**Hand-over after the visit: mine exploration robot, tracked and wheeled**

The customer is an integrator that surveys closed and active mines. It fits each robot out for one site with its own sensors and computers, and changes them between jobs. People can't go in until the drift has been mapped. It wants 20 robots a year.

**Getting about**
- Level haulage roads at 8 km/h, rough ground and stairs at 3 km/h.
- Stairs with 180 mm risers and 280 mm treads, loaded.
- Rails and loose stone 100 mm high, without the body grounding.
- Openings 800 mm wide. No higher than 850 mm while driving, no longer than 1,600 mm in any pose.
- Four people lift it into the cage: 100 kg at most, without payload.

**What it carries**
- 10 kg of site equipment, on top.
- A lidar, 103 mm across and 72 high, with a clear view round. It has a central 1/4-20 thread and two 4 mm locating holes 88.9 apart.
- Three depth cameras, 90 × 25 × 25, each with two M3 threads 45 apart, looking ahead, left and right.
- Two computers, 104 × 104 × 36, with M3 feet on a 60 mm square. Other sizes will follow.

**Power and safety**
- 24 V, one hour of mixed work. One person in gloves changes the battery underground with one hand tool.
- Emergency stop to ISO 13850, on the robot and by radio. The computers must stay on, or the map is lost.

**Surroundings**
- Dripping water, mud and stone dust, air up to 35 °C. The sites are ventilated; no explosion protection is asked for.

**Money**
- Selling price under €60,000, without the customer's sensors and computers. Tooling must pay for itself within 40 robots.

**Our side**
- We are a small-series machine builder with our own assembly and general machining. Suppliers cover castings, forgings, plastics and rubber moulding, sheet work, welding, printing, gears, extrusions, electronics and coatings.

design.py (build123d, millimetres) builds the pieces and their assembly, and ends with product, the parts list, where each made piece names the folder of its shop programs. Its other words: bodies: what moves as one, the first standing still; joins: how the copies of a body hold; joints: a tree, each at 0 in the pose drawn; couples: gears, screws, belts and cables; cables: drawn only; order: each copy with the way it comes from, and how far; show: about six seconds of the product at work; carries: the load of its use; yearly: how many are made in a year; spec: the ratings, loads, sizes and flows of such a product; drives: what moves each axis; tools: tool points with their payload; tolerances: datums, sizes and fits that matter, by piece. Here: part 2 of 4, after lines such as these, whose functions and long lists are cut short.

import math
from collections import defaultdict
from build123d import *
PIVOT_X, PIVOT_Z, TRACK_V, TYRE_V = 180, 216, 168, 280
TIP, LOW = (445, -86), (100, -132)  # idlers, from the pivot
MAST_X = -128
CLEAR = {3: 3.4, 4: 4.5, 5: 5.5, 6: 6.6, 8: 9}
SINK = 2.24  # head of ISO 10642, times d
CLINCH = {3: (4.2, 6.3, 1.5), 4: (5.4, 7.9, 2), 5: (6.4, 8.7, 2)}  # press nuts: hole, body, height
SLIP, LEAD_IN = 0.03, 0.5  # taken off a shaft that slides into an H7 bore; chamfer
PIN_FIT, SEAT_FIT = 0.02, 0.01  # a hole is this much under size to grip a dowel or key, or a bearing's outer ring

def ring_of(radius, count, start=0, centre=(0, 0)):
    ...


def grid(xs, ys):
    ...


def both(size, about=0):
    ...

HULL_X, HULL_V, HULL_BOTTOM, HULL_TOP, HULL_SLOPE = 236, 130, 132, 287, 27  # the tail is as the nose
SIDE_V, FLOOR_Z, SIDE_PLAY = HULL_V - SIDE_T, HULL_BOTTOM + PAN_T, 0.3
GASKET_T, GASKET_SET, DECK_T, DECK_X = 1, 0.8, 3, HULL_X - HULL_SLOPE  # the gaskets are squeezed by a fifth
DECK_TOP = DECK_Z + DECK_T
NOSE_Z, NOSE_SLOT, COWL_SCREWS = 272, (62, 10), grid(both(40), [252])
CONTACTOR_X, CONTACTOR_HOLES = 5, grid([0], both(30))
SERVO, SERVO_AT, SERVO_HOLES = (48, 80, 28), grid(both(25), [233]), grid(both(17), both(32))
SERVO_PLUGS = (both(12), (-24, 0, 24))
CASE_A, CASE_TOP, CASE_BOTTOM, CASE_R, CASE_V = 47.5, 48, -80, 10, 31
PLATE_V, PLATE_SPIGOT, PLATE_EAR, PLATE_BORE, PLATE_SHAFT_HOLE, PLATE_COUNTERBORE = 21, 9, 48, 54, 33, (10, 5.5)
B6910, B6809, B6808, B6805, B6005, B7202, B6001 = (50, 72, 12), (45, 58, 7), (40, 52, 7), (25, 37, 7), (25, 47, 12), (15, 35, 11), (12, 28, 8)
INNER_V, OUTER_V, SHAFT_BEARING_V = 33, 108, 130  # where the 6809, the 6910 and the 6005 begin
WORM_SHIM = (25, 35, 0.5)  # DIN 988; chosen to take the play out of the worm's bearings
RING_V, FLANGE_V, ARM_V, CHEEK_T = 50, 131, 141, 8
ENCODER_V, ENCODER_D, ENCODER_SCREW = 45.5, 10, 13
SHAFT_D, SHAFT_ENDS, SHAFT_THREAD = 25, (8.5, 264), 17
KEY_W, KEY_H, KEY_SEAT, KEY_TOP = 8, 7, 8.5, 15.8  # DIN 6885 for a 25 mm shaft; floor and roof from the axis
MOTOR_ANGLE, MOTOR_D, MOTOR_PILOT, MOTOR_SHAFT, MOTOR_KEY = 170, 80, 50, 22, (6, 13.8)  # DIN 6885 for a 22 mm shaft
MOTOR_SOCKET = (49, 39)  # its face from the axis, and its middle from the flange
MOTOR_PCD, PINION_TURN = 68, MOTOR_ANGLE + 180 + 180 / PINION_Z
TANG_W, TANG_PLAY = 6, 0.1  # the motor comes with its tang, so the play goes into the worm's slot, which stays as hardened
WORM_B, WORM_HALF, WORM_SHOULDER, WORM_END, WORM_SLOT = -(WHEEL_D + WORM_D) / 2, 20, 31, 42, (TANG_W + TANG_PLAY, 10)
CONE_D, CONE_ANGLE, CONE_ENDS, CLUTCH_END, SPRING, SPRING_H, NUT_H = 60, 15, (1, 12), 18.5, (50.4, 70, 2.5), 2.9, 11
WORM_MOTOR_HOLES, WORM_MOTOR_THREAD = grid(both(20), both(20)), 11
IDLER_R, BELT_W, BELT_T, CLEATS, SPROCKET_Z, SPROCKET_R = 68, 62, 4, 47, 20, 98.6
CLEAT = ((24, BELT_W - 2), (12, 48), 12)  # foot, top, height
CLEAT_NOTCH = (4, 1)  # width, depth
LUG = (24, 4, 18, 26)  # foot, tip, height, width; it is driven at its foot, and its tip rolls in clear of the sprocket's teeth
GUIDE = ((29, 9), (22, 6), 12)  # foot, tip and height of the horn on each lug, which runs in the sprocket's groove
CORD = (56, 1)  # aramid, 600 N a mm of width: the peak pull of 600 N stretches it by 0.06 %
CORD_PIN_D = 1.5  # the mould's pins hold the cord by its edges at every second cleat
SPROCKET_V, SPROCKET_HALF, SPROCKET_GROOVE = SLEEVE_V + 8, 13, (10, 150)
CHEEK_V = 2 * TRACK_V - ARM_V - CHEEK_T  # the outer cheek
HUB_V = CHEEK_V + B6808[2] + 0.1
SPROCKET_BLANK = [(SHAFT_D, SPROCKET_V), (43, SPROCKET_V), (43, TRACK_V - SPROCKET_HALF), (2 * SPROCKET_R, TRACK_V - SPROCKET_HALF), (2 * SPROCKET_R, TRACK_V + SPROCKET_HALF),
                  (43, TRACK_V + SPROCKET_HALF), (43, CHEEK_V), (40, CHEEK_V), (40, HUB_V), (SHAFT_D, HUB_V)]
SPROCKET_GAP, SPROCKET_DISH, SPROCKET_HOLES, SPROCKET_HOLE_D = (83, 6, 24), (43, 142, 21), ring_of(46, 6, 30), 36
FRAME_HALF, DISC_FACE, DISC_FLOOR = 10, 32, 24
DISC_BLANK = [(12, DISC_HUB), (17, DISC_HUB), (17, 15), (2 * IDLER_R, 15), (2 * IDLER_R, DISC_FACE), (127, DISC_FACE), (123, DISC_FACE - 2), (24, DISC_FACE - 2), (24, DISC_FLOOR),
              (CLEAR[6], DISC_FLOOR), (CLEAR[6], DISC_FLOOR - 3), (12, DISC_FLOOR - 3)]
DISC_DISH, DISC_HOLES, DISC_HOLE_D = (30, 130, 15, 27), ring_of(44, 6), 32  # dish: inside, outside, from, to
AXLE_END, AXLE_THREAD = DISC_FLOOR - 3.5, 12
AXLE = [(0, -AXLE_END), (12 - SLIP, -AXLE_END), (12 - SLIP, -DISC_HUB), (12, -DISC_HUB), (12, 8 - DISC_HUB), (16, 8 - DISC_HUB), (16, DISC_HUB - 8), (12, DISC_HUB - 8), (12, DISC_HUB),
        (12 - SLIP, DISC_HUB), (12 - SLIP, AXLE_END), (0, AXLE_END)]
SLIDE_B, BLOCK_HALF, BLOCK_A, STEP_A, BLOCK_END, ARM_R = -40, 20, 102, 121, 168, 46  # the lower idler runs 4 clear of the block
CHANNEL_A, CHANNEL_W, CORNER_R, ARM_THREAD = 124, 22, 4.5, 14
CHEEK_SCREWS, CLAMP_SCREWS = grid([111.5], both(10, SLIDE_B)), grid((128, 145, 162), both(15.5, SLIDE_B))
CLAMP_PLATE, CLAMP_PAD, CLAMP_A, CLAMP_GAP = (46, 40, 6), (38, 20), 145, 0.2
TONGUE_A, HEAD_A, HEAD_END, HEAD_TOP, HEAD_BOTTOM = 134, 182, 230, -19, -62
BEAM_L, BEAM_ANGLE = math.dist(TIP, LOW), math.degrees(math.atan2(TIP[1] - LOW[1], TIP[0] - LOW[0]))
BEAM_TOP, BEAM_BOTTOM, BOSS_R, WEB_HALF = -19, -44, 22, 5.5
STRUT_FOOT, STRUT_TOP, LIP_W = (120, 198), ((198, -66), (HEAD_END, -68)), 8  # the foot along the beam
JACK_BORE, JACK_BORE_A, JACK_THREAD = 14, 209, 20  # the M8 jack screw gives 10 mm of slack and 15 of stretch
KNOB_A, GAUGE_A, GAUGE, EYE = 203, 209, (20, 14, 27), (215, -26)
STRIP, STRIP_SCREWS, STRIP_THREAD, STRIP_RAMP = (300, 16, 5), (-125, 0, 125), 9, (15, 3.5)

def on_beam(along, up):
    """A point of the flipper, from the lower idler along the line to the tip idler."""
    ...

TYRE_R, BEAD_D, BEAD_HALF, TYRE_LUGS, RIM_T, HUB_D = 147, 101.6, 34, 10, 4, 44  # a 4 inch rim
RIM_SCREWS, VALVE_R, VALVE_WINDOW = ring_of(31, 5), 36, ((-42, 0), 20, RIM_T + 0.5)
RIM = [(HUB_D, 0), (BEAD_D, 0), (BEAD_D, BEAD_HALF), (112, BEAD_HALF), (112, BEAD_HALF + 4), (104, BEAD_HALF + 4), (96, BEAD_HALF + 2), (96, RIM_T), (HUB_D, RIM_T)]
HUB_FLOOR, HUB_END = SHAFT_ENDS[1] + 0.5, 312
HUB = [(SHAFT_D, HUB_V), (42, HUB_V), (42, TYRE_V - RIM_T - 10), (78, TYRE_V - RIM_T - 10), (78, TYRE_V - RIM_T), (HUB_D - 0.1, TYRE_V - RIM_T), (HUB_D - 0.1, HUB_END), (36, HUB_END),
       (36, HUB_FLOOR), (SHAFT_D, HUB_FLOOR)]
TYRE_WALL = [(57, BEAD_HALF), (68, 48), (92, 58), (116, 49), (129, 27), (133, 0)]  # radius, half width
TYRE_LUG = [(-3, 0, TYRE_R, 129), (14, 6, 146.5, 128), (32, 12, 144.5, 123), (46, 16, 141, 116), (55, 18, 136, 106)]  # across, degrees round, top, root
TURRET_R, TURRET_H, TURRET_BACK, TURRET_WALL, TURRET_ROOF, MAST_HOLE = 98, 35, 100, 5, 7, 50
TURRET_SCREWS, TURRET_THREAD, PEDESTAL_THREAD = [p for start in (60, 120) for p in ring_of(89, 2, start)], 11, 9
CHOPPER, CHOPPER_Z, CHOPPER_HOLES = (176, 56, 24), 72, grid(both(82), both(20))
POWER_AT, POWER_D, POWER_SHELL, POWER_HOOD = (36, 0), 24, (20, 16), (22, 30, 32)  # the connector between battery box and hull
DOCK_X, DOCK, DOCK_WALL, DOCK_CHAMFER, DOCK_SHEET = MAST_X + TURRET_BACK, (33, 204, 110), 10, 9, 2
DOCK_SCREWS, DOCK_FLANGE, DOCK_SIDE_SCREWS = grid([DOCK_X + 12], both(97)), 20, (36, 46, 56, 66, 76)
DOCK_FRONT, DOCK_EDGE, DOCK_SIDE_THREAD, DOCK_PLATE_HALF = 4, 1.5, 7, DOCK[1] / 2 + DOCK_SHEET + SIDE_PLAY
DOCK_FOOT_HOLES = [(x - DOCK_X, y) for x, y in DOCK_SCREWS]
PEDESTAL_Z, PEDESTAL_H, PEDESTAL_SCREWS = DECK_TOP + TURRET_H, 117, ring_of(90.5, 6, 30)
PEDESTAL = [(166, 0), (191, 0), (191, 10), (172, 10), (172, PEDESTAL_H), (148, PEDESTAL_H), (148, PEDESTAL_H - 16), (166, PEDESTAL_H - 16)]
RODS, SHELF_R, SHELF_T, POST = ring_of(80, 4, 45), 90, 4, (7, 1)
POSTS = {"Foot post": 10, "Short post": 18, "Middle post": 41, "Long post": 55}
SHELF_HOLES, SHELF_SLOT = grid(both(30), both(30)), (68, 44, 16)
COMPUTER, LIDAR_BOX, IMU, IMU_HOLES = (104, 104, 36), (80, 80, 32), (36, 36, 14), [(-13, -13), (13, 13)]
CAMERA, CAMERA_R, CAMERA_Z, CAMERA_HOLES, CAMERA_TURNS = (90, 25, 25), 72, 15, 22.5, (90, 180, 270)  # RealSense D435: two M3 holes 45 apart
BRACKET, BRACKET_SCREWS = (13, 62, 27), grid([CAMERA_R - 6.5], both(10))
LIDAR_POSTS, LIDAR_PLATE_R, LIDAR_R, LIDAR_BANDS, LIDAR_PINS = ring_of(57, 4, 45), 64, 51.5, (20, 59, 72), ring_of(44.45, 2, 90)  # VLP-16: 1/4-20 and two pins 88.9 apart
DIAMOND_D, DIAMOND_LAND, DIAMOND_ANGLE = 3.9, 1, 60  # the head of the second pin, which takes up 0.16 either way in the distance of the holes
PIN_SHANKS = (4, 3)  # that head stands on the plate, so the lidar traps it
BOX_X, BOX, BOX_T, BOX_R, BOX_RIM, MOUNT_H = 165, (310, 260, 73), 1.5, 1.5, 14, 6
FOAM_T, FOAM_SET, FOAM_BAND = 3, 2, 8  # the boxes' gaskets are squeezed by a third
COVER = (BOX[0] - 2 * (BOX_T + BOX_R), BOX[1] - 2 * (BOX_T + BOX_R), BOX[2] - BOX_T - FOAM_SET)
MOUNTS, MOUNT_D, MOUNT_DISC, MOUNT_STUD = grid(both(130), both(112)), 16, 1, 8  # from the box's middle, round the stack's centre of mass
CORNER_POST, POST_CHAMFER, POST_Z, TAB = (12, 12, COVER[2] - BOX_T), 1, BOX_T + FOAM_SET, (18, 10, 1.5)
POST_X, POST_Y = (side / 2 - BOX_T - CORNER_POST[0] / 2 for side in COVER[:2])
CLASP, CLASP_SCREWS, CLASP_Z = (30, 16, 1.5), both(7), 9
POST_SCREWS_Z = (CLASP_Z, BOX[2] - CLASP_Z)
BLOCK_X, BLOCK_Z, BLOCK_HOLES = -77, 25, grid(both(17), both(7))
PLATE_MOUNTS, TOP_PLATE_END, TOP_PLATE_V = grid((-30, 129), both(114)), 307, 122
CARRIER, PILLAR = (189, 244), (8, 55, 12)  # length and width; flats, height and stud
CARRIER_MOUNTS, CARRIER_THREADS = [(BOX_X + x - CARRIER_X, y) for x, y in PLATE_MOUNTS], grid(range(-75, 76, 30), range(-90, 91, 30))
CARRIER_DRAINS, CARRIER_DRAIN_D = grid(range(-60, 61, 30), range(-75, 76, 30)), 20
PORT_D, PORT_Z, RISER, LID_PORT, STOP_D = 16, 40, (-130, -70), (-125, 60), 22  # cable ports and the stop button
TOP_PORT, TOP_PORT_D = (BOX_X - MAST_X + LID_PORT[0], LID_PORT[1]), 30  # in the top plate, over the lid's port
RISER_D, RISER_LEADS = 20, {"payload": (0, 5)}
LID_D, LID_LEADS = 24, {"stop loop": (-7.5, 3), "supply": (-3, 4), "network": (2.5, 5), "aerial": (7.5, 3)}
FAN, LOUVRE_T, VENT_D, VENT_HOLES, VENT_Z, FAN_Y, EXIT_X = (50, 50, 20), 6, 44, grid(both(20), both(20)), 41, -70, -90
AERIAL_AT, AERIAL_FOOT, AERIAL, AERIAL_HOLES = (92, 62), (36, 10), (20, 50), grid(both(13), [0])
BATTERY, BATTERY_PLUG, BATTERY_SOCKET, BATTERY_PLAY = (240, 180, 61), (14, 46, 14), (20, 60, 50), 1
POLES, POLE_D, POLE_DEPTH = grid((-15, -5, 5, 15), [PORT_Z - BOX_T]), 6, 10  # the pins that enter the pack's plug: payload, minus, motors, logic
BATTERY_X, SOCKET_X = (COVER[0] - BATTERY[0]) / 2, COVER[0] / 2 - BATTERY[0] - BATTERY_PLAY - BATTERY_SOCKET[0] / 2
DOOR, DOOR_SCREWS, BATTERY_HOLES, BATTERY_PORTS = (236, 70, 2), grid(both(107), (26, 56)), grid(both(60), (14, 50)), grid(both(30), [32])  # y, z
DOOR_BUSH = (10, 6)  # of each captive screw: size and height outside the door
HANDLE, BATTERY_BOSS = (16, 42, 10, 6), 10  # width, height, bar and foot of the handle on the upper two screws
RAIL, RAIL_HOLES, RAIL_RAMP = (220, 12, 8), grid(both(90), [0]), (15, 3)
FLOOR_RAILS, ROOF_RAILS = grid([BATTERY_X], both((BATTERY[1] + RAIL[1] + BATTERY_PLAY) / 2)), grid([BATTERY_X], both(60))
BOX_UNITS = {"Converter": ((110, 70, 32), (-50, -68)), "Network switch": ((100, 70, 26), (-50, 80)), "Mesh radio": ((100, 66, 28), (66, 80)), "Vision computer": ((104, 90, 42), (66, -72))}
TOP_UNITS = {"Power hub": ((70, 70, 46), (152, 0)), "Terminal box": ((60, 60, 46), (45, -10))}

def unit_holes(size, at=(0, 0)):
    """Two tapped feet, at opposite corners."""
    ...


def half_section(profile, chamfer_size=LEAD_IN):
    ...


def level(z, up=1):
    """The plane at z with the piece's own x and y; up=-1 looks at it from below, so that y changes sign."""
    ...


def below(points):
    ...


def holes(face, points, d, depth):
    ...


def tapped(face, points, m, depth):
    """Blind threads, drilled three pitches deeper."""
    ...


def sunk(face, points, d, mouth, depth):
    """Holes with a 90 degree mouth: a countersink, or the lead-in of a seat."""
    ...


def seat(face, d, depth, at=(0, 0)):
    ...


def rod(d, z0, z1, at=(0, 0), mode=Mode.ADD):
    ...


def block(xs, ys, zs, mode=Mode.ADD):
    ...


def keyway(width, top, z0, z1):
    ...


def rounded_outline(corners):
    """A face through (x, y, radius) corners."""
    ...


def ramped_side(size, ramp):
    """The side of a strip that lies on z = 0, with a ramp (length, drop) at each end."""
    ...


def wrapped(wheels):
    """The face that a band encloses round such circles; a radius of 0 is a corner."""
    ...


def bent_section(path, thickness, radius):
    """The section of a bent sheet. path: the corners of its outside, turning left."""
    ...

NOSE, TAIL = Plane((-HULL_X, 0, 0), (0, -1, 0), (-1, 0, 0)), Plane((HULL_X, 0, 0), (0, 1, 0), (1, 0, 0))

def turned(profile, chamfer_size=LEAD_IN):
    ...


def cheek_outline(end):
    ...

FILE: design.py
def make_outer_cheek():
    with BuildPart() as p:
        extrude(cheek_outline(STEP_A - 0.2), amount=CHEEK_T / 2, both=True)
        holes(level(CHEEK_T / 2), [(0, 0)], B6808[1] - SEAT_FIT, CHEEK_T)
        holes(level(CHEEK_T / 2), CHEEK_SCREWS, CLEAR[6], CHEEK_T)
    return p.part


PAD_H = CHEEK_V + CHEEK_T + CLAMP_GAP - TRACK_V - FRAME_HALF
CLAMP_HOLES = [(a - CLAMP_A, b - SLIDE_B) for a, b in CLAMP_SCREWS]


def make_clamp_plate():
    """Six screws draw its pad onto the tongue."""
    with BuildPart() as p:
        with BuildSketch():
            RectangleRounded(*CLAMP_PLATE[:2], 2)
        extrude(amount=CLAMP_PLATE[2])
        with BuildSketch():
            RectangleRounded(*CLAMP_PAD, CORNER_R)
        extrude(amount=-PAD_H)
        holes(level(CLAMP_PLATE[2]), CLAMP_HOLES, CLEAR[4], CLAMP_PLATE[2])
    return p.part


FRAME_FRONT, FRAME_BACK = Plane((HEAD_END, SLIDE_B, 0), (0, 1, 0), (1, 0, 0)), Plane((TONGUE_A, SLIDE_B, 0), (0, 1, 0), (-1, 0, 0))
FRAME_TOP = Plane((GAUGE_A, HEAD_TOP, 0), (1, 0, 0), (0, 1, 0))
FRAME_SOLE = Plane((*on_beam(BEAM_L / 2, BEAM_BOTTOM), 0), Vector(1, 0).rotate(Axis.Z, BEAM_ANGLE), Vector(0, -1).rotate(Axis.Z, BEAM_ANGLE))
GAUGE_THREAD = 9


def make_flipper_frame():
    """The Y that carries both idlers; the same on both faces, so that it serves each corner."""
    tongue = both((CHANNEL_W - 0.06) / 2, SLIDE_B)
    beam = lambda along, up, radius: (*on_beam(along, up), radius)
    corners = [beam(-BOSS_R, BOSS_R, BOSS_R - 1), beam(-BOSS_R, -15, 20), beam(8, BEAM_BOTTOM, 12), beam(BEAM_L - 8, BEAM_BOTTOM, 12), beam(BEAM_L + BOSS_R, -15, 20),
               beam(BEAM_L + BOSS_R, BOSS_R, BOSS_R - 1), beam(BEAM_L - 14, BOSS_R, 20), beam(BEAM_L - 46, BEAM_TOP, 12), beam(STRUT_FOOT[1], BEAM_TOP, 8), (*STRUT_TOP[1], 8),
               (HEAD_END, HEAD_TOP, 3), (HEAD_A, HEAD_TOP, 3), (HEAD_A, tongue[1], CORNER_R), (TONGUE_A, tongue[1], 5), (TONGUE_A, tongue[0], 5), (HEAD_A, tongue[0], CORNER_R),
               (HEAD_A, HEAD_BOTTOM, 3), (*STRUT_TOP[0], 8), beam(STRUT_FOOT[0], BEAM_TOP, 8), beam(46, BEAM_TOP, 12), beam(14, BOSS_R, 20)]
    inset = LIP_W / 4
    knees = [on_beam(along + s * inset / 2, BEAM_TOP - inset) for along, s in zip(STRUT_FOOT, (1, -1))]
    lips = [(on_beam(46, BEAM_TOP - inset), knees[0]), (knees[0], Vector(STRUT_TOP[0]) + (inset, 0)), (on_beam(BEAM_L - 46, BEAM_TOP - inset), knees[1]), (knees[1], Vector(STRUT_TOP[1]) - (inset, 0))]
    with BuildPart() as p:
        extrude(rounded_outline(corners), amount=FRAME_HALF, both=True)
        with BuildSketch() as web:  # both faces are relieved, but for the head, the bosses and the lips along beam and strut
            with Locations((0, HEAD_BOTTOM - 8)):
                Rectangle(500, 140, align=(Align.MIN, Align.MAX))
            with Locations((400, 0)):
                Rectangle(100, 140, align=(Align.MIN, Align.MAX))
            with Locations(TIP, LOW):
                Circle(BOSS_R - 3, mode=Mode.SUBTRACT)
            for start, end in lips:
                SlotCenterPoint((Vector(start) + end) / 2, end, LIP_W, mode=Mode.SUBTRACT)
            offset(amount=-7.5)  # in and out again: rounds the corners for the cutter
            offset(amount=7.5)
        for z in (WEB_HALF, -FRAME_HALF):
            extrude(level(z) * web.sketch, amount=FRAME_HALF - WEB_HALF, dir=(0, 0, 1), mode=Mode.SUBTRACT)
        for idler in (TIP, LOW):
            seat(level(FRAME_HALF), B6001[1] - SEAT_FIT, 2 * FRAME_HALF, idler)
            seat(level(-FRAME_HALF, -1), B6001[1] - SEAT_FIT, 2 * FRAME_HALF, below([idler])[0])
        holes(FRAME_FRONT, [(0, 0)], JACK_BORE, HEAD_END - JACK_BORE_A)
        with Locations(FRAME_FRONT.offset(JACK_BORE_A - HEAD_END)):  # the drill's point
            Cone(0, JACK_BORE / 2, 0.3 * JACK_BORE, align=(Align.CENTER, Align.CENTER, Align.MAX), mode=Mode.SUBTRACT)
        holes(FRAME_FRONT, [(0, 0)], CLEAR[8], HEAD_END - TONGUE_A - JACK_THREAD)
        holes(FRAME_BACK, [(0, 0)], 8, JACK_THREAD)
        holes(level(FRAME_HALF), [(KNOB_A, SLIDE_B)], 6, 2 * FRAME_HALF)
        holes(level(FRAME_HALF), [EYE], 5, 2 * FRAME_HALF)
        tapped(FRAME_TOP, [(0, 0)], 4, GAUGE_THREAD)
        tapped(FRAME_SOLE, grid(STRIP_SCREWS, [0]), 3, STRIP_THREAD)
    return p.part


GAUGE_FACE, GAUGE_HOLES = Plane.XZ.offset(GAUGE[1] / 2), grid([6], (7, 14, 21))


def make_sag_gauge():
    """Stands under the belt's upper run."""
    with BuildPart() as p:
        with BuildSketch():
            RectangleRounded(*GAUGE[:2], 2)
        extrude(amount=GAUGE[2])
        holes(level(GAUGE[2]), [(0, 0)], CLEAR[4], GAUGE[2])
        holes(GAUGE_FACE, GAUGE_HOLES, 3, GAUGE[1])
    return p.part


STRIP_SIDE = ramped_side(STRIP, STRIP_RAMP)


def make_slide_strip():
    """Backs the belt's lower run on the edges of stairs; a ramp at each end leads the lugs on."""
    with BuildPart() as p:
        with BuildSketch():
            RectangleRounded(*STRIP[:2], 4)
        extrude(amount=STRIP[2])
        with BuildSketch(Plane.XZ):
            Polygon(*STRIP_SIDE, align=None)
        extrude(amount=STRIP[1], both=True, mode=Mode.INTERSECT)
        sunk(level(STRIP[2]), grid(STRIP_SCREWS, [0]), CLEAR[3], 3 * SINK, STRIP[2])
    return p.part


def make_idler_disc():
    with BuildPart() as p:
        revolve(half_section(DISC_BLANK), Axis.Z)
        with BuildSketch(level(DISC_DISH[2])):
            Circle(DISC_DISH[1] / 2)
            Circle(DISC_DISH[0] / 2, mode=Mode.SUBTRACT)
        extrude(amount=DISC_DISH[3] - DISC_DISH[2], mode=Mode.SUBTRACT)
        holes(level(DISC_FACE), DISC_HOLES, DISC_HOLE_D, DISC_FACE - DISC_DISH[3])
    return p.part


def make_idler_axle():
    with BuildPart() as p:
        revolve(half_section(AXLE), Axis.Z)
        tapped(level(AXLE_END), [(0, 0)], 6, AXLE_THREAD)
        tapped(level(-AXLE_END, -1), [(0, 0)], 6, AXLE_THREAD)
    return p.part


def make_sprocket():
    """Two rows of teeth, which drive the belt's lugs."""
    centre, radius, mouth = SPROCKET_GAP
    gap = wrapped([((centre, 0), radius), ((SPROCKET_R + 1, -mouth / 2), 0), ((SPROCKET_R + 1, mouth / 2), 0)])
    with BuildPart() as p:
        revolve(half_section(SPROCKET_BLANK), Axis.Z)
        with BuildSketch(level(TRACK_V)):
            Circle(SPROCKET_R + 1)
            Circle(SPROCKET_GROOVE[1] / 2, mode=Mode.SUBTRACT)
        extrude(amount=SPROCKET_GROOVE[0] / 2, both=True, mode=Mode.SUBTRACT)
        with BuildSketch(level(TRACK_V)):
            with PolarLocations(0, SPROCKET_Z):
                add(gap)
        extrude(amount=SPROCKET_HALF, both=True, mode=Mode.SUBTRACT)
        with BuildSketch(level(TRACK_V + SPROCKET_HALF)):
            Circle(SPROCKET_DISH[1] / 2)
            Circle(SPROCKET_DISH[0] / 2, mode=Mode.SUBTRACT)
        extrude(amount=-SPROCKET_DISH[2], mode=Mode.SUBTRACT)
        holes(level(TRACK_V), SPROCKET_HOLES, SPROCKET_HOLE_D, SPROCKET_HALF)
        keyway(KEY_W, KEY_TOP, SPROCKET_V, HUB_V)
    return p.part


def belt_wheels(out=0):
    return [((0, 0), SPROCKET_R + out), (LOW, IDLER_R + out), (TIP, IDLER_R + out)]


def cleat_planes():
    """Even steps along the cord, from the sprocket's keyway on; z points away from the wheels."""
    cord = wrapped(belt_wheels(BELT_T / 2)).face().outer_wire()
    start = cord.param_at_point(Vector(SPROCKET_R + BELT_T / 2, 0).rotate(Axis.Z, MOTOR_ANGLE))
    planes = []
    for k in range(CLEATS):
        at, along = cord @ ((start + k / CLEATS) % 1), cord % ((start + k / CLEATS) % 1)
        out = along.cross(Vector(0, 0, 1))
        planes.append(Plane(at, along, out if out.dot(at) > 0 else -out))
    return planes


def band(width, inner, outer):
    """A flat loop round the wheels, between two distances from them."""
    outside, inside = wrapped(belt_wheels(outer)), wrapped(belt_wheels(inner))
    with BuildPart() as p:
        extrude(outside, amount=width / 2, both=True)
        extrude(inside, amount=width / 2, both=True, mode=Mode.SUBTRACT)
    return p.part


def make_belt_cord():
    return band(CORD[0], *both(CORD[1] / 2, BELT_T / 2))


def make_belt():
    """Endless, moulded round its cord; cleats outside, and inside the drive lugs, each with its guide horn."""
    top = BELT_T / 2 + CLEAT[2]
    with BuildPart() as cleat:
        for size, z in ((CLEAT[0], 0), (CLEAT[1], top)):
            with BuildSketch(level(z)):
                RectangleRounded(*size, 2.5)
        loft()
        with BuildSketch(Plane.YZ):
            Polygon((-CLEAT_NOTCH[0] / 2, top), (0, top - CLEAT_NOTCH[1]), (CLEAT_NOTCH[0] / 2, top), align=None)
        extrude(amount=CLEAT[0][0], both=True, mode=Mode.SUBTRACT)
        for size, z in ((GUIDE[0], 0), (GUIDE[1], -BELT_T / 2 - GUIDE[2])):
            with BuildSketch(level(z)):
                Rectangle(*size)
        loft()
        with BuildSketch(Plane.XZ):
            Polygon((-LUG[1] / 2, -BELT_T / 2 - LUG[2]), (LUG[1] / 2, -BELT_T / 2 - LUG[2]), (LUG[0] / 2, 0), (-LUG[0] / 2, 0), align=None)
        extrude(amount=LUG[3] / 2, both=True)
    loop, cord, planes = band(BELT_W, 0, BELT_T), make_belt_cord(), cleat_planes()
    with BuildPart() as p:
        add(loop)
        with Locations(*planes):
            add(cleat.part)
        add(cord, mode=Mode.SUBTRACT)
        pins = [(plane.origin.X, plane.origin.Y) for plane in planes[::2]]
        holes(level(BELT_W / 2), pins, CORD_PIN_D, (BELT_W - CORD[0]) / 2)
        holes(level(-BELT_W / 2, -1), below(pins), CORD_PIN_D, (BELT_W - CORD[0]) / 2)
    return p.part


# ================================================================ wheel
def make_wheel_hub():
    with BuildPart() as p:
        revolve(half_section(HUB), Axis.Z)
        keyway(KEY_W, KEY_TOP, HUB_V, HUB_FLOOR)
        holes(level(TYRE_V - RIM_T), RIM_SCREWS, 6, 10)
    return p.part


def make_rim_half():
    with BuildPart() as p:
        revolve(half_section(RIM), Axis.Z)
        holes(level(RIM_T), RIM_SCREWS, CLEAR[6], RIM_T)
        holes(level(0, -1), [VALVE_WINDOW[0]], *VALVE_WINDOW[1:])
    return p.part


def make_tyre():
    """Bought. At 1.5 bar each bead presses on its flange with 2.7 kN, and the two hold 2.5 times the peak torque."""
    lugs, bead = [], BEAD_D / 2 - 1  # the bead is stretched onto the rim
    for side in (-1, 1):
        with BuildPart() as lug:
            for across, turn, top, root in TYRE_LUG:
                with BuildSketch(level(side * across).rotated((0, 0, turn + 90 / TYRE_LUGS * side))):
                    Polygon((root, -10), (top, -5.5), (top, 5.5), (root, 10), align=None)
            loft()
        lugs.append(lug.part)
    with BuildPart() as p:
        with BuildSketch(Plane.XZ):
            with BuildLine():
                Spline(*TYRE_WALL, *below(TYRE_WALL[-2::-1]))
                Polyline(TYRE_WALL[0], (bead, BEAD_HALF), (bead, -BEAD_HALF), below(TYRE_WALL)[0])
            make_face()
        revolve(axis=Axis.Z)
        with PolarLocations(0, TYRE_LUGS):
            add(lugs)
        for s in (-1, 1):  # the rib that guards each sidewall
            with Locations((0, 0, s * (TYRE_WALL[2][1] - 2.5))):
                Torus(TYRE_WALL[2][0] + 9, 2.5)
        with BuildSketch(Plane.XZ):
            with Locations((91, 0)):
                Ellipse(36, 50)
        revolve(axis=Axis.Z, mode=Mode.SUBTRACT)
    return p.part


def make_tyre_valve():
    with BuildPart() as p:
        rod(7, -3.5, 26, (-VALVE_R, 0))
        with Locations(Plane.YZ):
            rod(6, 1 - BEAD_D / 2, -VALVE_R)
            rod(8, 1 - BEAD_D / 2, 3 - BEAD_D / 2)
    return p.part


# ================================================================ turret, dock and mast
TURRET_PORT = Plane((*ring_of(TURRET_R, 1, 96)[0], 20), (0, 0, 1), (*ring_of(1, 1, 96)[0], 0))  # for the lead of the round lamps


def make_turret_base():
    """Hollow below; the pedestal stands on it."""
    inner = TURRET_R - TURRET_WALL
    with BuildPart() as p:
        with BuildSketch():
            Circle(TURRET_R)
            Rectangle(TURRET_BACK, 2 * TURRET_R, align=(Align.MIN, Align.CENTER))
        extrude(amount=TURRET_H)
        with BuildSketch():
            Circle(inner)
            Rectangle(TURRET_BACK - TURRET_WALL, 2 * inner, align=(Align.MIN, Align.CENTER))
            with Locations((-DECK_X + TURRET_WALL - MAST_X, 0)):
                Rectangle(40, 200, align=(Align.MAX, Align.CENTER), mode=Mode.SUBTRACT)
            for x, y in TURRET_SCREWS:
                with Locations((x, y + math.copysign(11, y))):
                    SlotCenterToCenter(22, 16, rotation=90, mode=Mode.SUBTRACT)
            offset(amount=-6.5)  # in and out again: rounds the corners for the cutter
            offset(amount=6.5)
        extrude(amount=TURRET_H - TURRET_ROOF, mode=Mode.SUBTRACT)
        holes(level(TURRET_H), [(0, 0)], MAST_HOLE, TURRET_ROOF)
        tapped(level(0, -1), TURRET_SCREWS, 5, TURRET_THREAD)
        tapped(level(TURRET_H), PEDESTAL_SCREWS, 4, PEDESTAL_THREAD)
        holes(TURRET_PORT, [(0, 0)], 6, TURRET_WALL + 2)
    return p.part


COWL_FRONT = Plane((-HULL_X - 9, 0, 0), (0, -1, 0), (-1, 0, 0))
NOSE_LAMP, NOSE_LAMP_Y, NOSE_CAMERA = (15, 34, 6), 22, (24, 24, 9)
COWL_W = 90  # its round ends in a land of 2 mm on each side, as a feather edge doesn't print


def make_nose_cowl():
    """Carries the turret's round down to the nose, and holds the driving camera between two lamps."""
    with BuildPart() as p:
        rod(2 * TURRET_R, HULL_TOP - HULL_SLOPE, DECK_TOP - 0.2, (MAST_X, 0))
        block((-HULL_X, MAST_X), both(COWL_W / 2), (HULL_BOTTOM, DECK_TOP), Mode.INTERSECT)
        with BuildSketch(COWL_FRONT):
            with Locations((0, NOSE_Z - 2)):
                RectangleRounded(68, 2 * (DECK_TOP - NOSE_Z + 1.8), 4)
        extrude(amount=-35)
        with BuildSketch(NOSE):
            with Locations((0, COWL_SCREWS[0][1])):
                SlotOverall(88, 9)
        extrude(amount=3)
        with BuildSketch(Plane.XZ):
            Polygon((-HULL_X, 200), (0, 200), (0, 300), (-DECK_X - 4, 300), (-DECK_X - 4, HULL_TOP - 3.7), (-HULL_X, HULL_TOP - HULL_SLOPE + 0.3), align=None)
        extrude(amount=HULL_V, both=True, mode=Mode.SUBTRACT)
        for y, size in ((-NOSE_LAMP_Y, NOSE_LAMP), (0, NOSE_CAMERA), (NOSE_LAMP_Y, NOSE_LAMP)):
            with BuildSketch(COWL_FRONT):
                with Locations((y, NOSE_Z - 2)):
                    RectangleRounded(size[0] + 0.3, size[1] + 0.3, 2)
            extrude(amount=-size[2], mode=Mode.SUBTRACT)
            holes(COWL_FRONT, [(y, NOSE_Z - 1)], 7, 40)
        holes(NOSE.offset(3), COWL_SCREWS, CLEAR[3], 3)
    return p.part


def dock_sides(thickness=0):
    return [(Plane((DOCK[0] - 11, s * (DOCK[1] / 2 + thickness), 0), (0, 0, 1), (0, s, 0)), grid(DOCK_SIDE_SCREWS, [0])) for s in (-1, 1)]


CHOPPER_FACE = Plane((DOCK_FRONT, 0, CHOPPER_Z), (0, 1, 0), (1, 0, 0))


def make_dock_housing():
    """Open below and behind. The brake chopper is screwed to its front wall, and sheds its heat into dock, turret and deck."""
    length, width, height = DOCK
    with BuildPart() as p:
        with BuildSketch(Plane.YZ):
            Rectangle(width, height, align=(Align.CENTER, Align.MIN))
            chamfer(vertices().group_by(Axis.Y)[-1], DOCK_CHAMFER)
        extrude(amount=length)
        with BuildSketch(Plane.YZ.offset(DOCK_FRONT)):
            RectangleRounded(width - 2 * DOCK_WALL, 2 * height - DOCK_WALL, 12)
        extrude(amount=length, mode=Mode.SUBTRACT)
        chamfer([e for e in p.edges().filter_by(Axis.Z) if e.center().X > length - 0.1 and abs(e.center().Y) > width / 2 - 0.1], DOCK_EDGE)
        holes(CHOPPER_FACE, CHOPPER_HOLES, CLEAR[3], DOCK_FRONT)
        tapped(level(0, -1), DOCK_FOOT_HOLES, 5, TURRET_THREAD)
        for face, points in dock_sides():
            tapped(face, points, 3, DOCK_SIDE_THREAD)
    return p.part


def make_dock_plate():
    back, half = DOCK[0] + DOCK_SHEET, DOCK_PLATE_HALF
    with BuildPart() as p:
        extrude(bent_section([(back - DOCK_FLANGE, -half), (back, -half), (back, half), (back - DOCK_FLANGE, half)], DOCK_SHEET, DOCK_SHEET), amount=DOCK[2] + 3)
        for face, points in dock_sides(DOCK_SHEET + SIDE_PLAY):
            holes(face, points, CLEAR[3], DOCK_SHEET)
    return p.part


def make_pedestal():
    with BuildPart() as p:
        revolve(half_section(PEDESTAL), Axis.Z)
        holes(level(10), PEDESTAL_SCREWS, CLEAR[4], 10)
        holes(level(PEDESTAL_H), RODS, 4, 16)
    return p.part


def post(length):
    with BuildPart() as p:
        rod(POST[0], 0, length)
        rod(POST[0] - 2 * POST[1], 0, length, mode=Mode.SUBTRACT)
    return p.part


def make_foot_post():
    return post(POSTS["Foot post"])


def make_short_post():
    return post(POSTS["Short post"])


def make_middle_post():
    return post(POSTS["Middle post"])


def make_long_post():
    return post(POSTS["Long post"])


TOP_SCREWS = [p for size, at in TOP_UNITS.values() for p in unit_holes(size, at)] + [(AERIAL_AT[0] + x, AERIAL_AT[1] + y) for x, y in AERIAL_HOLES]


def make_top_plate():
    """Shelf for the wiring; it stops short of the cage, and lifts off with the upper box's cover. Drawn about the mast's axis."""
    end, shoulder = TOP_PLATE_END - MAST_X, 30 - MAST_X
    outline = wrapped([((0, 0), SHELF_R), ((shoulder, 10 - TOP_PLATE_V), 10), ((end - 6, 6 - TOP_PLATE_V), 6), ((end - 6, TOP_PLATE_V - 6), 6), ((shoulder, TOP_PLATE_V - 10), 10)])
    with BuildPart() as p:
        extrude(outline, amount=SHELF_T)
        top = level(SHELF_T)
        with BuildSketch():  # the gap to the cage and the windows
            Circle(SHELF_R + 3)
            Rectangle(SHELF_R, 2 * TOP_PLATE_V)
            with Locations(*grid((280, 372), both(76)), (375, 0)):
                RectangleRounded(80, 58, 8)
            with Locations(*grid([175], both(95))):
                RectangleRounded(96, 26, 8)
        extrude(amount=SHELF_T, mode=Mode.SUBTRACT)
        holes(top, [(BOX_X - MAST_X + x, y) for x, y in PLATE_MOUNTS], CLEAR[4], SHELF_T)
        holes(top, [(x - MAST_X, y) for x, y in TOP_SCREWS], CLEAR[3], SHELF_T)
        holes(top, [TOP_PORT], TOP_PORT_D, SHELF_T)
    return p.part


def make_carrier():
    """For the site equipment: M4 threads, and between them holes for water and leads."""
    with BuildPart() as p:
        with BuildSketch():
            RectangleRounded(*CARRIER, 6)
        extrude(amount=SHELF_T)
        holes(level(SHELF_T), CARRIER_MOUNTS, CLEAR[4], SHELF_T)
        holes(level(SHELF_T), CARRIER_THREADS, 4, SHELF_T)
        holes(level(SHELF_T), CARRIER_DRAINS, CARRIER_DRAIN_D, SHELF_T)
    return p.part


def make_shelf():
    with BuildPart() as p:
        with BuildSketch():
            Circle(SHELF_R)
            Circle(MAST_HOLE / 2, mode=Mode.SUBTRACT)
            with PolarLocations(SHELF_SLOT[0], 4):
                SlotOverall(*SHELF_SLOT[1:], rotation=90, mode=Mode.SUBTRACT)
        extrude(amount=SHELF_T)
        holes(level(SHELF_T), RODS, CLEAR[4], SHELF_T)
        holes(level(SHELF_T), SHELF_HOLES, CLEAR[3], SHELF_T)
    return p.part


SENSOR_THREADS = [Vector(*p).rotate(Axis.Z, t) for t in CAMERA_TURNS for p in BRACKET_SCREWS]
SENSOR_THREADS = [(p.X, p.Y) for p in SENSOR_THREADS]


def make_sensor_plate():
    with BuildPart() as p:
        rod(2 * SHELF_R, 0, SHELF_T)
        holes(level(SHELF_T), RODS, CLEAR[4], SHELF_T)
        holes(level(SHELF_T), IMU_HOLES, CLEAR[3], SHELF_T)
        holes(level(SHELF_T), LIDAR_POSTS, 4, SHELF_T)
        holes(level(SHELF_T), SENSOR_THREADS, 3, SHELF_T)
    return p.part


def make_lidar_plate():
    with BuildPart() as p:
        rod(2 * LIDAR_PLATE_R, 0, SHELF_T)
        holes(level(SHELF_T), LIDAR_POSTS, CLEAR[4], SHELF_T)
        holes(level(SHELF_T), [(0, 0)], 6.8, SHELF_T)
        for place, shank in zip(LIDAR_PINS, PIN_SHANKS):
            holes(level(SHELF_T), [place], shank - PIN_FIT, SHELF_T)
    return p.part


def make_camera_bracket():
    back = Plane((CAMERA_R - BRACKET[0], 0, CAMERA_Z), (0, 1, 0), (-1, 0, 0))
    with BuildPart() as p:
        with BuildSketch():
            with Locations((CAMERA_R - BRACKET[0] / 2, 0)):
                RectangleRounded(*BRACKET[:2], 3)
        extrude(amount=BRACKET[2])
        holes(level(BRACKET[2]), BRACKET_SCREWS, CLEAR[3], BRACKET[2])
        holes(back, grid(both(CAMERA_HOLES), [0]), CLEAR[3], BRACKET[0])
    return p.part


# ================================================================ boxes
def folded_pan(length, width, height):
    """A floor on z = 0 with four flanges, open at the corners."""
    bend = BOX_R + BOX_T
    with BuildPart() as p:
        for plane, across, along in ((Plane.XZ, length, width), (Plane.YZ, width, length)):
            path = [(-across / 2, height), (-across / 2, 0), (across / 2, 0), (across / 2, height)]
            extrude(plane * bent_section(path, BOX_T, BOX_R), amount=along / 2 - bend - 0.3, both=True)
    return p.part


def wall(side, size):
    """The outside of a long wall: x along the box, y up."""
    return Plane((0, side * size[1] / 2, 0), (-side, 0, 0), (0, side, 0))


RIM_HOLES = grid((*CLASP_SCREWS, *both(POST_X)), [CLASP_Z])


def tray(floor_holes):
    """The gutter between rim and cover drains at its open corners."""
    with BuildPart() as p:
        add(folded_pan(*BOX[:2], BOX_RIM))
        holes(level(BOX_T), MOUNTS, CLEAR[5], BOX_T)
        for points, d in floor_holes:
            holes(level(BOX_T), points, d, BOX_T)
        for side in (-1, 1):
            holes(wall(side, BOX), RIM_HOLES, CLEAR[3], BOX_T)
    return p.part


DOOR_FACE = Plane.YZ.offset(COVER[0] / 2)

DOOR_WAY, DOOR_HOLE = BATTERY[1] / 2 + 10, BATTERY[1] + 3 * BATTERY_PLAY  # half the gap in the tray's rim, and the whole in the cover
POWER_HOLE, POWER_SEAL_D, POWER_SEAL_BORE = (POWER_AT[0] - BOX_X, POWER_AT[1]), POWER_SHELL[0] + 4, POWER_SHELL[0] - 1  # the socket's shell squeezes the seal by a fifth


def rail_screws(rails):
    return [(x + dx, y + dy) for x, y in rails for dx, dy in RAIL_HOLES]


def make_battery_tray():
    with BuildPart() as p:
        add(tray([(rail_screws(FLOOR_RAILS) + unit_holes(BATTERY_SOCKET, (SOCKET_X, 0)), CLEAR[3]), ([POWER_HOLE], POWER_SEAL_D)]))
        block((COVER[0] / 2, BOX[0]), both(DOOR_WAY), (0, BOX_RIM), Mode.SUBTRACT)
    return p.part


def make_computer_tray():
    return tray([([p for size, at in BOX_UNITS.values() for p in unit_holes(size, at)], CLEAR[3]), ([RISER], RISER_D)])


def make_computer_gasket():
    """Closed-cell foam under the cover's walls and posts"""
    with BuildPart() as p:
        with BuildSketch():
            RectangleRounded(*COVER[:2], 2)
            RectangleRounded(*(side - 2 * FOAM_BAND for side in COVER[:2]), 10, mode=Mode.SUBTRACT)
        extrude(amount=FOAM_T)
    return p.part


def make_battery_gasket():
    """Open where the pack slides in; the door's gasket closes it there."""
    with BuildPart() as p:
        add(make_computer_gasket())
        block((0, BOX[0]), both(DOOR_HOLE / 2), (0, FOAM_T), Mode.SUBTRACT)
    return p.part


POST_FACE, POST_HOLES = Plane.XZ.offset(CORNER_POST[1] / 2), [(0, z - POST_Z) for z in POST_SCREWS_Z]


def make_corner_post():
    """Bonded into a cover's corner, which it seals. It carries the roof, and ties the cover to the tray beside a mount"""
    with BuildPart() as p:
        Box(*CORNER_POST, align=(Align.CENTER, Align.CENTER, Align.MIN))
        chamfer(p.edges().group_by(Axis.Z)[-1], POST_CHAMFER)  # clears the cover's bends
        holes(POST_FACE, POST_HOLES, 3, CORNER_POST[1])
    return p.part


def make_corner_tab():
    """Under a screw's head, or in the gap between rim and cover."""
    with BuildPart() as p:
        with BuildSketch():
            with Locations((TAB[0] / 2 - 4, 0)):
                RectangleRounded(*TAB[:2], 2)
        extrude(amount=TAB[2])
        holes(level(TAB[2]), [(0, 0)], CLEAR[3], TAB[2])
    return p.part


def cover(roof_holes):
    """Its walls stand on the gasket, inside the tray's rim."""
    with BuildPart() as p:
        add(folded_pan(*COVER).moved(Pos(0, 0, BOX[2]) * Rot(180, 0, 0)))
        for points, d in roof_holes:
            holes(level(BOX[2]), points, d, BOX_T)
        for side in (-1, 1):
            holes(wall(side, COVER), grid(CLASP_SCREWS, [CLASP_Z]), CLINCH[3][0], BOX_T)
            holes(wall(side, COVER), [*grid(both(POST_X), [CLASP_Z]), (side * POST_X, POST_SCREWS_Z[1])], CLEAR[3], BOX_T)
        holes(wall(-1, COVER), [(BLOCK_X + x, BLOCK_Z + z) for x, z in BLOCK_HOLES], CLEAR[3], BOX_T)
    return p.part


def make_battery_cover():
    with BuildPart() as p:
        add(cover([(MOUNTS, CLINCH[5][0]), ([RISER], RISER_D), (rail_screws(ROOF_RAILS), CLEAR[3])]))
        with BuildSketch(DOOR_FACE):
            RectangleRounded(DOOR_HOLE, 2 * (BOX_T + BATTERY[2] + 1.5 * BATTERY_PLAY), 1)
        extrude(amount=-BOX_T, mode=Mode.SUBTRACT)
        holes(DOOR_FACE, DOOR_SCREWS, CLINCH[4][0], BOX_T)
    return p.part


def door_sheet(thickness, screw_d, port_d):
    half = [(DOOR_WAY - 1, -3, 2), (DOOR_WAY - 1, BOX_RIM + 1, 1), (DOOR[0] / 2, BOX_RIM + 1, 3), (DOOR[0] / 2, DOOR[1], 3)]
    with BuildPart() as p:
        extrude(rounded_outline(half + [(-y, z, r) for y, z, r in half[::-1]]), amount=thickness)
        holes(level(thickness), DOOR_SCREWS, CLEAR[5], thickness)
        holes(level(thickness), BATTERY_HOLES, screw_d, thickness)
        holes(level(thickness), BATTERY_PORTS, port_d, thickness)
    return p.part


def make_battery_door():
    """Screwed to the pack, which slides out with it"""
    return door_sheet(DOOR[2], CLEAR[5], PORT_D + 1)


def make_door_gasket():
    """Seals on the cover, on the tray's edge and round the pack's ports; the pack's bosses set its squeeze"""
    return door_sheet(FOAM_T, BATTERY_BOSS, PORT_D)


RAIL_SIDE = ramped_side(RAIL, RAIL_RAMP)


def make_battery_rail():
    """Round ends lead the pack in from the side, and ramps from above."""
    with BuildPart() as p:
        with BuildSketch():
            RectangleRounded(*RAIL[:2], 5)
        extrude(amount=RAIL[2])
        with BuildSketch(Plane.XZ):
            Polygon(*RAIL_SIDE, align=None)
        extrude(amount=RAIL[1], both=True, mode=Mode.INTERSECT)
        holes(level(RAIL[2]), RAIL_HOLES, 3, RAIL[2])
    return p.part


STOP_FACE, FAN_FACE = (Plane((COVER[0] / 2, y, z), (0, 1, 0), (1, 0, 0)) for y, z in ((0, PORT_Z), (FAN_Y, VENT_Z)))
EXIT_FACE = Plane((EXIT_X, COVER[1] / 2, VENT_Z), (-1, 0, 0), (0, 1, 0))


def make_computer_cover():
    """The fan blows in at the back, and the air leaves on the right"""
    with BuildPart() as p:
        add(cover([(PLATE_MOUNTS, CLINCH[4][0]), ([LID_PORT], LID_D)]))
        holes(STOP_FACE, [(0, 0)], STOP_D + 0.3, BOX_T)
        for face, screw_d in ((FAN_FACE, CLEAR[3]), (EXIT_FACE, CLINCH[3][0])):
            holes(face, [(0, 0)], VENT_D, BOX_T)
            holes(face, VENT_HOLES, screw_d, BOX_T)
    return p.part


def make_clasp_plate():
    """One lies on the tray's rim, and a second fills the gap between rim and cover."""
    with BuildPart() as p:
        with BuildSketch():
            with Locations((0, 2)):
                RectangleRounded(*CLASP[:2], 2)
        extrude(amount=CLASP[2])
        holes(level(CLASP[2]), grid(CLASP_SCREWS, [0]), CLEAR[3], CLASP[2])
    return p.part


# ================================================================ bought pieces
CAP_HEAD = {3: 5.5, 4: 7, 5: 8.5, 6: 10, 6.35: 9.5, 8: 13}
BUTTON_HEAD = {3: (5.7, 1.65), 4: (7.6, 2.2), 5: (9.5, 2.75), 6: (10.5, 3.3)}
HEX_KEY = {3: (2.5, 2), 4: (3, 2.5), 5: (4, 3), 6: (5, 4), 6.35: (4.8, 4), 8: (6, 5)}


def hexagon(flats, z0, z1, mode=Mode.ADD):
    with BuildSketch(level(z0)) as s:
        RegularPolygon(flats / 2, 6, major_radius=False)
    extrude(s.sketch, amount=z1 - z0, mode=mode)


def make_screw(standard, d, length):
    """ISO 4762, 7380 or 10642; the shank points to -z."""
    if standard == "ISO4762":
        head, top = [(d, 0), (CAP_HEAD[d], 0), (CAP_HEAD[d], 0.9 * d), (0.9 * CAP_HEAD[d], d)], d
    elif standard == "ISO7380":
        across, top = BUTTON_HEAD[d]
        head = [(d, 0), (across, 0), (across, 0.15 * top), (0.85 * across, 0.55 * top), (0.55 * across, top)]
    else:
        head, top = [(d, -(SINK - 1) * d / 2), (SINK * d, 0)], 0
    with BuildPart() as p:
        revolve(half_section([(0, -length), (0.8 * d, -length), (d, 0.1 * d - length), *head, (0, top)], 0), Axis.Z)
        hexagon(HEX_KEY[d][standard != "ISO4762"] * (0.9 if standard == "ISO7380" else 1), top - 0.35 * d, top, Mode.SUBTRACT)
    return p.part


def make_ring(bore, outside, height):
    return turned([(bore, 0), (outside, 0), (outside, height), (bore, height)], 0)


def make_pin(d, length):
    return turned([(0, 0), (d, 0), (d, length), (0, length)], d / 10)


def make_diamond_pin(d, length):
    """A round shank, and a wider head that is relieved to two lands on x."""
    slope = math.tan(math.radians(DIAMOND_ANGLE / 2))
    tip = (math.sqrt(DIAMOND_D ** 2 - DIAMOND_LAND ** 2) + DIAMOND_LAND / slope) / 2
    with BuildPart() as p:
        revolve(half_section([(0, 0), (d, 0), (d, length / 2), (DIAMOND_D, length / 2), (DIAMOND_D, length), (0, length)], d / 10), Axis.Z)
        with BuildSketch(level(length / 2)):
            Circle(DIAMOND_D)
            Polygon((tip, 0), (0, tip * slope), (-tip, 0), (0, -tip * slope), align=None, mode=Mode.SUBTRACT)
        extrude(amount=length / 2, mode=Mode.SUBTRACT)
    return p.part


def make_nut(d, flats, height):
    with BuildPart() as p:
        hexagon(flats, 0, height)
        rod(d, 0, height, mode=Mode.SUBTRACT)
    return p.part


def make_mount_nut():
    """ISO 7040, with its nylon collar."""
    with BuildPart() as p:
        hexagon(8, 0, 4.7)
        revolve(half_section([(0, 4.7), (7.5, 4.7), (7.5, 5.6), (6.4, 6.2), (0, 6.2)], 0), Axis.Z)
        rod(5, 0, 6.2, mode=Mode.SUBTRACT)
    return p.part


def make_dome_nut():
    with BuildPart() as p:
        hexagon(7, 0, 3.2)
        revolve(half_section([(0, 3.2), (6.6, 3.2), (6.6, 5), (5.4, 6.7), (3, 7.7), (0, 8)], 0), Axis.Z)
        rod(4, 0, 4.8, mode=Mode.SUBTRACT)
    return p.part


def make_press_nut(m):
    shank, body, height = CLINCH[m]
    return turned([(m, -0.9), (shank, -0.9), (shank, 0), (body, 0), (body, height), (m, height)], 0)


def race_d(size):
    return round(size[0] + 0.32 * (size[1] - size[0]), 1)


def make_inner_ring(size):
    return make_ring(size[0], race_d(size), size[2])


def make_outer_ring(size, flange=0):
    bore, outside, width = race_d(size) + 0.1, size[1], size[2]
    rim = [(outside, width - 1.5), (flange, width - 1.5), (flange, width)] if flange else [(outside, width)]
    return turned([(bore, 0), (outside, 0), *rim, (bore, width)], 0)


def make_lip_seal(bore, outside, width):
    return turned([(bore, 1), (bore + 3, 1), (bore + 3, width - 1.5), (outside - 3, width - 1.5), (outside - 3, 0), (outside, 0), (outside, width), (bore + 2, width), (bore, 3)], 0)


def make_key(length):
    with BuildPart() as p:
        with BuildSketch(Plane((KEY_SEAT, 0, 0), (0, 0, 1), (1, 0, 0))):
            if length > 2 * KEY_W:
                SlotOverall(length, KEY_W)
            else:
                Rectangle(length, KEY_W)
        extrude(amount=KEY_H)
    return p.part


def make_disc_spring():
    """Ordered to size; 4.1 high when free, and drawn as set. Its rim presses on the nut, its bore's edge on the clutch plate."""
    bore, outside, thickness = SPRING
    return turned([(bore, SPRING_H - thickness), (outside - 3, 0), (outside, 0), (outside, thickness), (bore + 3, SPRING_H), (bore, SPRING_H)], 0)


def make_lock_nut():
    with BuildPart() as p:
        revolve(half_section([(50, 0), (70, 0), (70, NUT_H - 2), (61, NUT_H), (50, NUT_H)], 0), Axis.Z)
        with PolarLocations(35, 4):
            Box(5, 6, 2 * NUT_H, mode=Mode.SUBTRACT)
    return p.part


def make_encoder_ring():
    return turned([(45.04, 0), (48.5, 0), (48.5, 1), (64, 1), (64, RING_V - INNER_V - 7), (45.04, RING_V - INNER_V - 7)], 0)


def make_encoder_head():
    with BuildPart() as p:
        with BuildSketch():
            SlotOverall(34, 12)
        extrude(amount=3)
        rod(ENCODER_D - 0.1, 32.5 - CASE_TOP, 0)
        block(both(7), both(6), (3, 10))
        holes(level(3), grid(both(ENCODER_SCREW), [0]), CLEAR[3], 3)
    return p.part


def make_drive_motor():
    """A flat unit: from the flange on, two planetary stages, an outer-rotor motor of 68 x 22 mm air gap, brake and encoder. The socket is on +x."""
    with BuildPart() as p:
        revolve(half_section([(20.1, -3), (MOTOR_PILOT, -3), (MOTOR_PILOT, 0), (MOTOR_D, 0), (MOTOR_D, 30), (MOTOR_D - 1, 30), (MOTOR_D - 1, 68), (70, 68), (70, 86), (44, 86), (44, 93),
                              (0, 93), (0, 20), (20.1, 20)]), Axis.Z)
        block((MOTOR_D / 2 - 3, MOTOR_SOCKET[0]), both(9), both(8, MOTOR_SOCKET[1]))
        holes(level(0, -1), ring_of(MOTOR_PCD / 2, 4, 45), 5, 10)
    return p.part


MOTOR_SHAFT_END = SHAFT_ENDS[0] - CASE_V


def make_drive_motor_shaft():
    """With its key, and a tapped centre for the pinion's screw."""
    end, shoulder = MOTOR_SHAFT_END, PLATE_V - CASE_V
    with BuildPart() as p:
        revolve(half_section([(0, end), (MOTOR_SHAFT - SLIP, end), (MOTOR_SHAFT - SLIP, shoulder), (28, shoulder), (28, -3.1), (20, -3.1), (20, 19.9), (0, 19.9)]), Axis.Z)
        block((0, MOTOR_KEY[1] - 0.3), both(MOTOR_KEY[0] / 2), (end + 0.5, shoulder - 0.5))
        holes(level(end, -1), [(0, 0)], 8, SHAFT_THREAD)
    return p.part


def make_flipper_motor():
    """Square flange, gearhead, motor, brake and encoder; its pilot closes the worm's bore."""
    pilot = WORM_END + WORM_SHIM[2] - CASE_A
    with BuildPart() as p:
        revolve(half_section([(27, pilot), (35, pilot), (35, 0), (46, 0), (46, 52), (45, 52), (45, 100), (42, 100), (42, 122), (0, 122), (0, 16), (12.1, 16), (12.1, -3), (27, -3)]), Axis.Z)
        with BuildSketch():
            RectangleRounded(51, 51, 5)
            Circle(10, mode=Mode.SUBTRACT)
        extrude(amount=6)
        block((19, 29), both(8), (80, 98))
        holes(level(6), WORM_MOTOR_HOLES, CLEAR[5], 6)
    return p.part


def make_flipper_motor_shaft():
    shoulder = WORM_END - CASE_A + 0.2
    with BuildPart() as p:
        rod(12, shoulder - 9, 15.9)
        for s in (-1, 1):
            block(both(7), (s * (TANG_W - SLIP) / 2, s * 7), (shoulder - 9, shoulder), Mode.SUBTRACT)
    return p.part


def make_unit(size, feet, m, sockets=(), corner=4):
    """A cased unit on z = 0 with tapped feet. sockets: the boxes (xs, ys, zs) of its plugs."""
    with BuildPart() as p:
        with BuildSketch():
            RectangleRounded(*size[:2], corner)
        extrude(amount=size[2])
        chamfer(p.edges().group_by(Axis.Z)[-1], 1)
        for socket in sockets:
            block(*socket)
        holes(level(0, -1), below(feet), m, 8)
    return p.part


def make_servo_drive():
    return make_unit(SERVO, SERVO_HOLES, 4, [(both(7, x), both(6, y), (SERVO[2] - 1, SERVO[2] + 6)) for x, y in grid(*SERVO_PLUGS)])


def make_brake_chopper():
    return make_unit(CHOPPER, CHOPPER_HOLES, 3, [(both(9), (-CHOPPER[1] / 2 - 6, 0), (8, 21))])


def make_contactor():
    with BuildPart() as p:
        with BuildSketch():
            SlotOverall(74, 24, rotation=90)
        extrude(amount=8)
        rod(40, 0, 40)
        for y in both(10):
            rod(9, 40, 48, (0, y))
        block((17, 24), both(6), (20, 30))
        holes(level(8), CONTACTOR_HOLES, 4, 8)
    return p.part


def make_battery():
    """Its plug is in front; the main switch and the charging socket look through the door."""
    back = Plane((BATTERY[0] / 2, 0, -BOX_T), (0, 1, 0), (1, 0, 0))
    with BuildPart() as p:
        add(make_tile(BATTERY, 8))
        block((-BATTERY[0] / 2 - BATTERY_PLUG[0], 0), both(BATTERY_PLUG[1] / 2), both(BATTERY_PLUG[2] / 2, PORT_Z - BOX_T))
        holes(Plane((-BATTERY[0] / 2 - BATTERY_PLUG[0], 0, 0), (0, -1, 0), (-1, 0, 0)), POLES, POLE_D, POLE_DEPTH + 2)
        with BuildSketch(back):
            with Locations(*BATTERY_PORTS):
                Circle(PORT_D / 2)
        extrude(amount=FOAM_SET + DOOR[2] + 2)
        with BuildSketch(back):
            with Locations(*BATTERY_HOLES):
                Circle(BATTERY_BOSS / 2)
        extrude(amount=FOAM_SET)
        holes(back.offset(FOAM_SET), BATTERY_HOLES, 5, 10)
    return p.part


def make_door_bush():
    """Clinched into the door; the screw's thread draws back into it."""
    outside, height = DOOR_BUSH
    return turned([(CLEAR[4], -DOOR[2]), (CLEAR[5], -DOOR[2]), (CLEAR[5], 0), (outside, 0), (outside, height), (CLEAR[4], height)], 0)


def make_battery_handle():
    """A bridge for a gloved hand, with a foot under each of two screws."""
    (width, height, bar, foot), half = HANDLE, BATTERY_HOLES[-1][0]
    right = [(half - 6 - bar, height - bar, 8), (half - 6 - bar, 0, 0), (half + 8, 0, 0), (half + 8, foot, 2), (half - 6, foot, 0), (half - 6, height, 14)]
    outline = rounded_outline(right + [(-x, z, r) for x, z, r in right[::-1]])
    with BuildPart() as p:
        extrude(Plane.XZ * outline, amount=width / 2, both=True)
        holes(level(foot), grid(both(half), [0]), CLEAR[5], foot)
    return p.part


def make_battery_socket():
    """Its pins float by a millimetre and find the pack's plug; here they are fast"""
    front = BATTERY_SOCKET[0] / 2
    with BuildPart() as p:
        add(make_unit(BATTERY_SOCKET, unit_holes(BATTERY_SOCKET), 3))
        block((front - BATTERY_PLUG[0], front), both(BATTERY_PLUG[1] / 2 + BATTERY_PLAY), both(BATTERY_PLUG[2] / 2 + BATTERY_PLAY, PORT_Z - BOX_T), Mode.SUBTRACT)
        holes(Plane.YZ.offset(front), POLES, POLE_D, BATTERY_SOCKET[0])
    return p.part


def make_battery_contact():
    return make_pin(POLE_D, BATTERY_SOCKET[0] + BATTERY_PLAY - BATTERY_PLUG[0] + POLE_DEPTH)


def make_deck_socket():
    """Sealed, with three poles and a key; its shell stands up through the battery's tray."""
    shell, top = POWER_SHELL
    with BuildPart() as p:
        revolve(half_section([(0, -18), (POWER_D, -18), (POWER_D, 0), (30, 0), (30, 3), (shell, 3), (shell, top), (shell - 4, top), (shell - 4, 5), (0, 5)]), Axis.Z)
        block((shell / 2 - 4, shell / 2 - 1), both(1), (5, top))
    return p.part


def make_deck_plug():
    """Its leads leave the hood on +y."""
    with BuildPart() as p:
        add(make_tile(POWER_HOOD, 4))
        rod(POWER_SHELL[0] - 4, -10, 0)
        block((POWER_SHELL[0] / 2 - 4.2, POWER_SHELL[0]), both(1.2), (-10, 0), Mode.SUBTRACT)
    return p.part


def make_rubber_mount():
    """Bonded between the discs of its two studs."""
    return turned([(0, MOUNT_DISC), (MOUNT_D, MOUNT_DISC), (MOUNT_D, MOUNT_H - MOUNT_DISC), (0, MOUNT_H - MOUNT_DISC)], 0)


def make_mount_stud():
    return turned([(0, -MOUNT_STUD), (5, -MOUNT_STUD), (5, 0), (MOUNT_D, 0), (MOUNT_D, MOUNT_DISC), (0, MOUNT_DISC)], 0)


def make_carrier_pillar():
    """Its stud holds the top plate, so that the carrier comes off alone."""
    flats, height, stud = PILLAR
    with BuildPart() as p:
        hexagon(flats, 0, height)
        rod(4, -stud, 0)
        holes(level(height), [(0, 0)], 4, 12)
    return p.part


def make_fan():
    """Frame, hub and struts; the blades are left out"""
    with BuildPart() as p:
        add(make_tile(FAN, 4))
        rod(FAN[0] - 3, 0, FAN[2], mode=Mode.SUBTRACT)
        rod(22, 0, FAN[2] - 1)
        with PolarLocations(0, 2, angular_range=180):
            Box(FAN[0] - 2, 3, 2, align=(Align.CENTER, Align.CENTER, Align.MIN))
        holes(level(0, -1), VENT_HOLES, 3, 8)
    return p.part


def make_filter_louvre():
    """Its slats shed water downward; the filter mat behind them is left out"""
    with BuildPart() as p:
        add(make_tile((*FAN[:2], LOUVRE_T), 4))
        with BuildSketch(Plane.YZ):
            with GridLocations(7, 0, 5, 1):
                Polygon((-0.5, 0), (5, 0), (0.5, LOUVRE_T), (-5, LOUVRE_T), align=None)
        extrude(amount=15.5, both=True, mode=Mode.SUBTRACT)
        holes(level(LOUVRE_T), VENT_HOLES, CLEAR[3], LOUVRE_T)
        holes(level(LOUVRE_T), VENT_HOLES, 6.5, LOUVRE_T / 2)
    return p.part


def make_aerial():
    """A stub on a low foot; the top plate is its ground plane."""
    (foot, step_z), (d, height) = AERIAL_FOOT, AERIAL
    with BuildPart() as p:
        revolve(half_section([(0, 0), (foot, 0), (foot, step_z), (d, step_z + 2), (d, height), (0, height)], 0), Axis.Z)
        fillet(p.edges().group_by(Axis.Z)[-1], d / 3)
        holes(level(0, -1), AERIAL_HOLES, 3, 8)
    return p.part
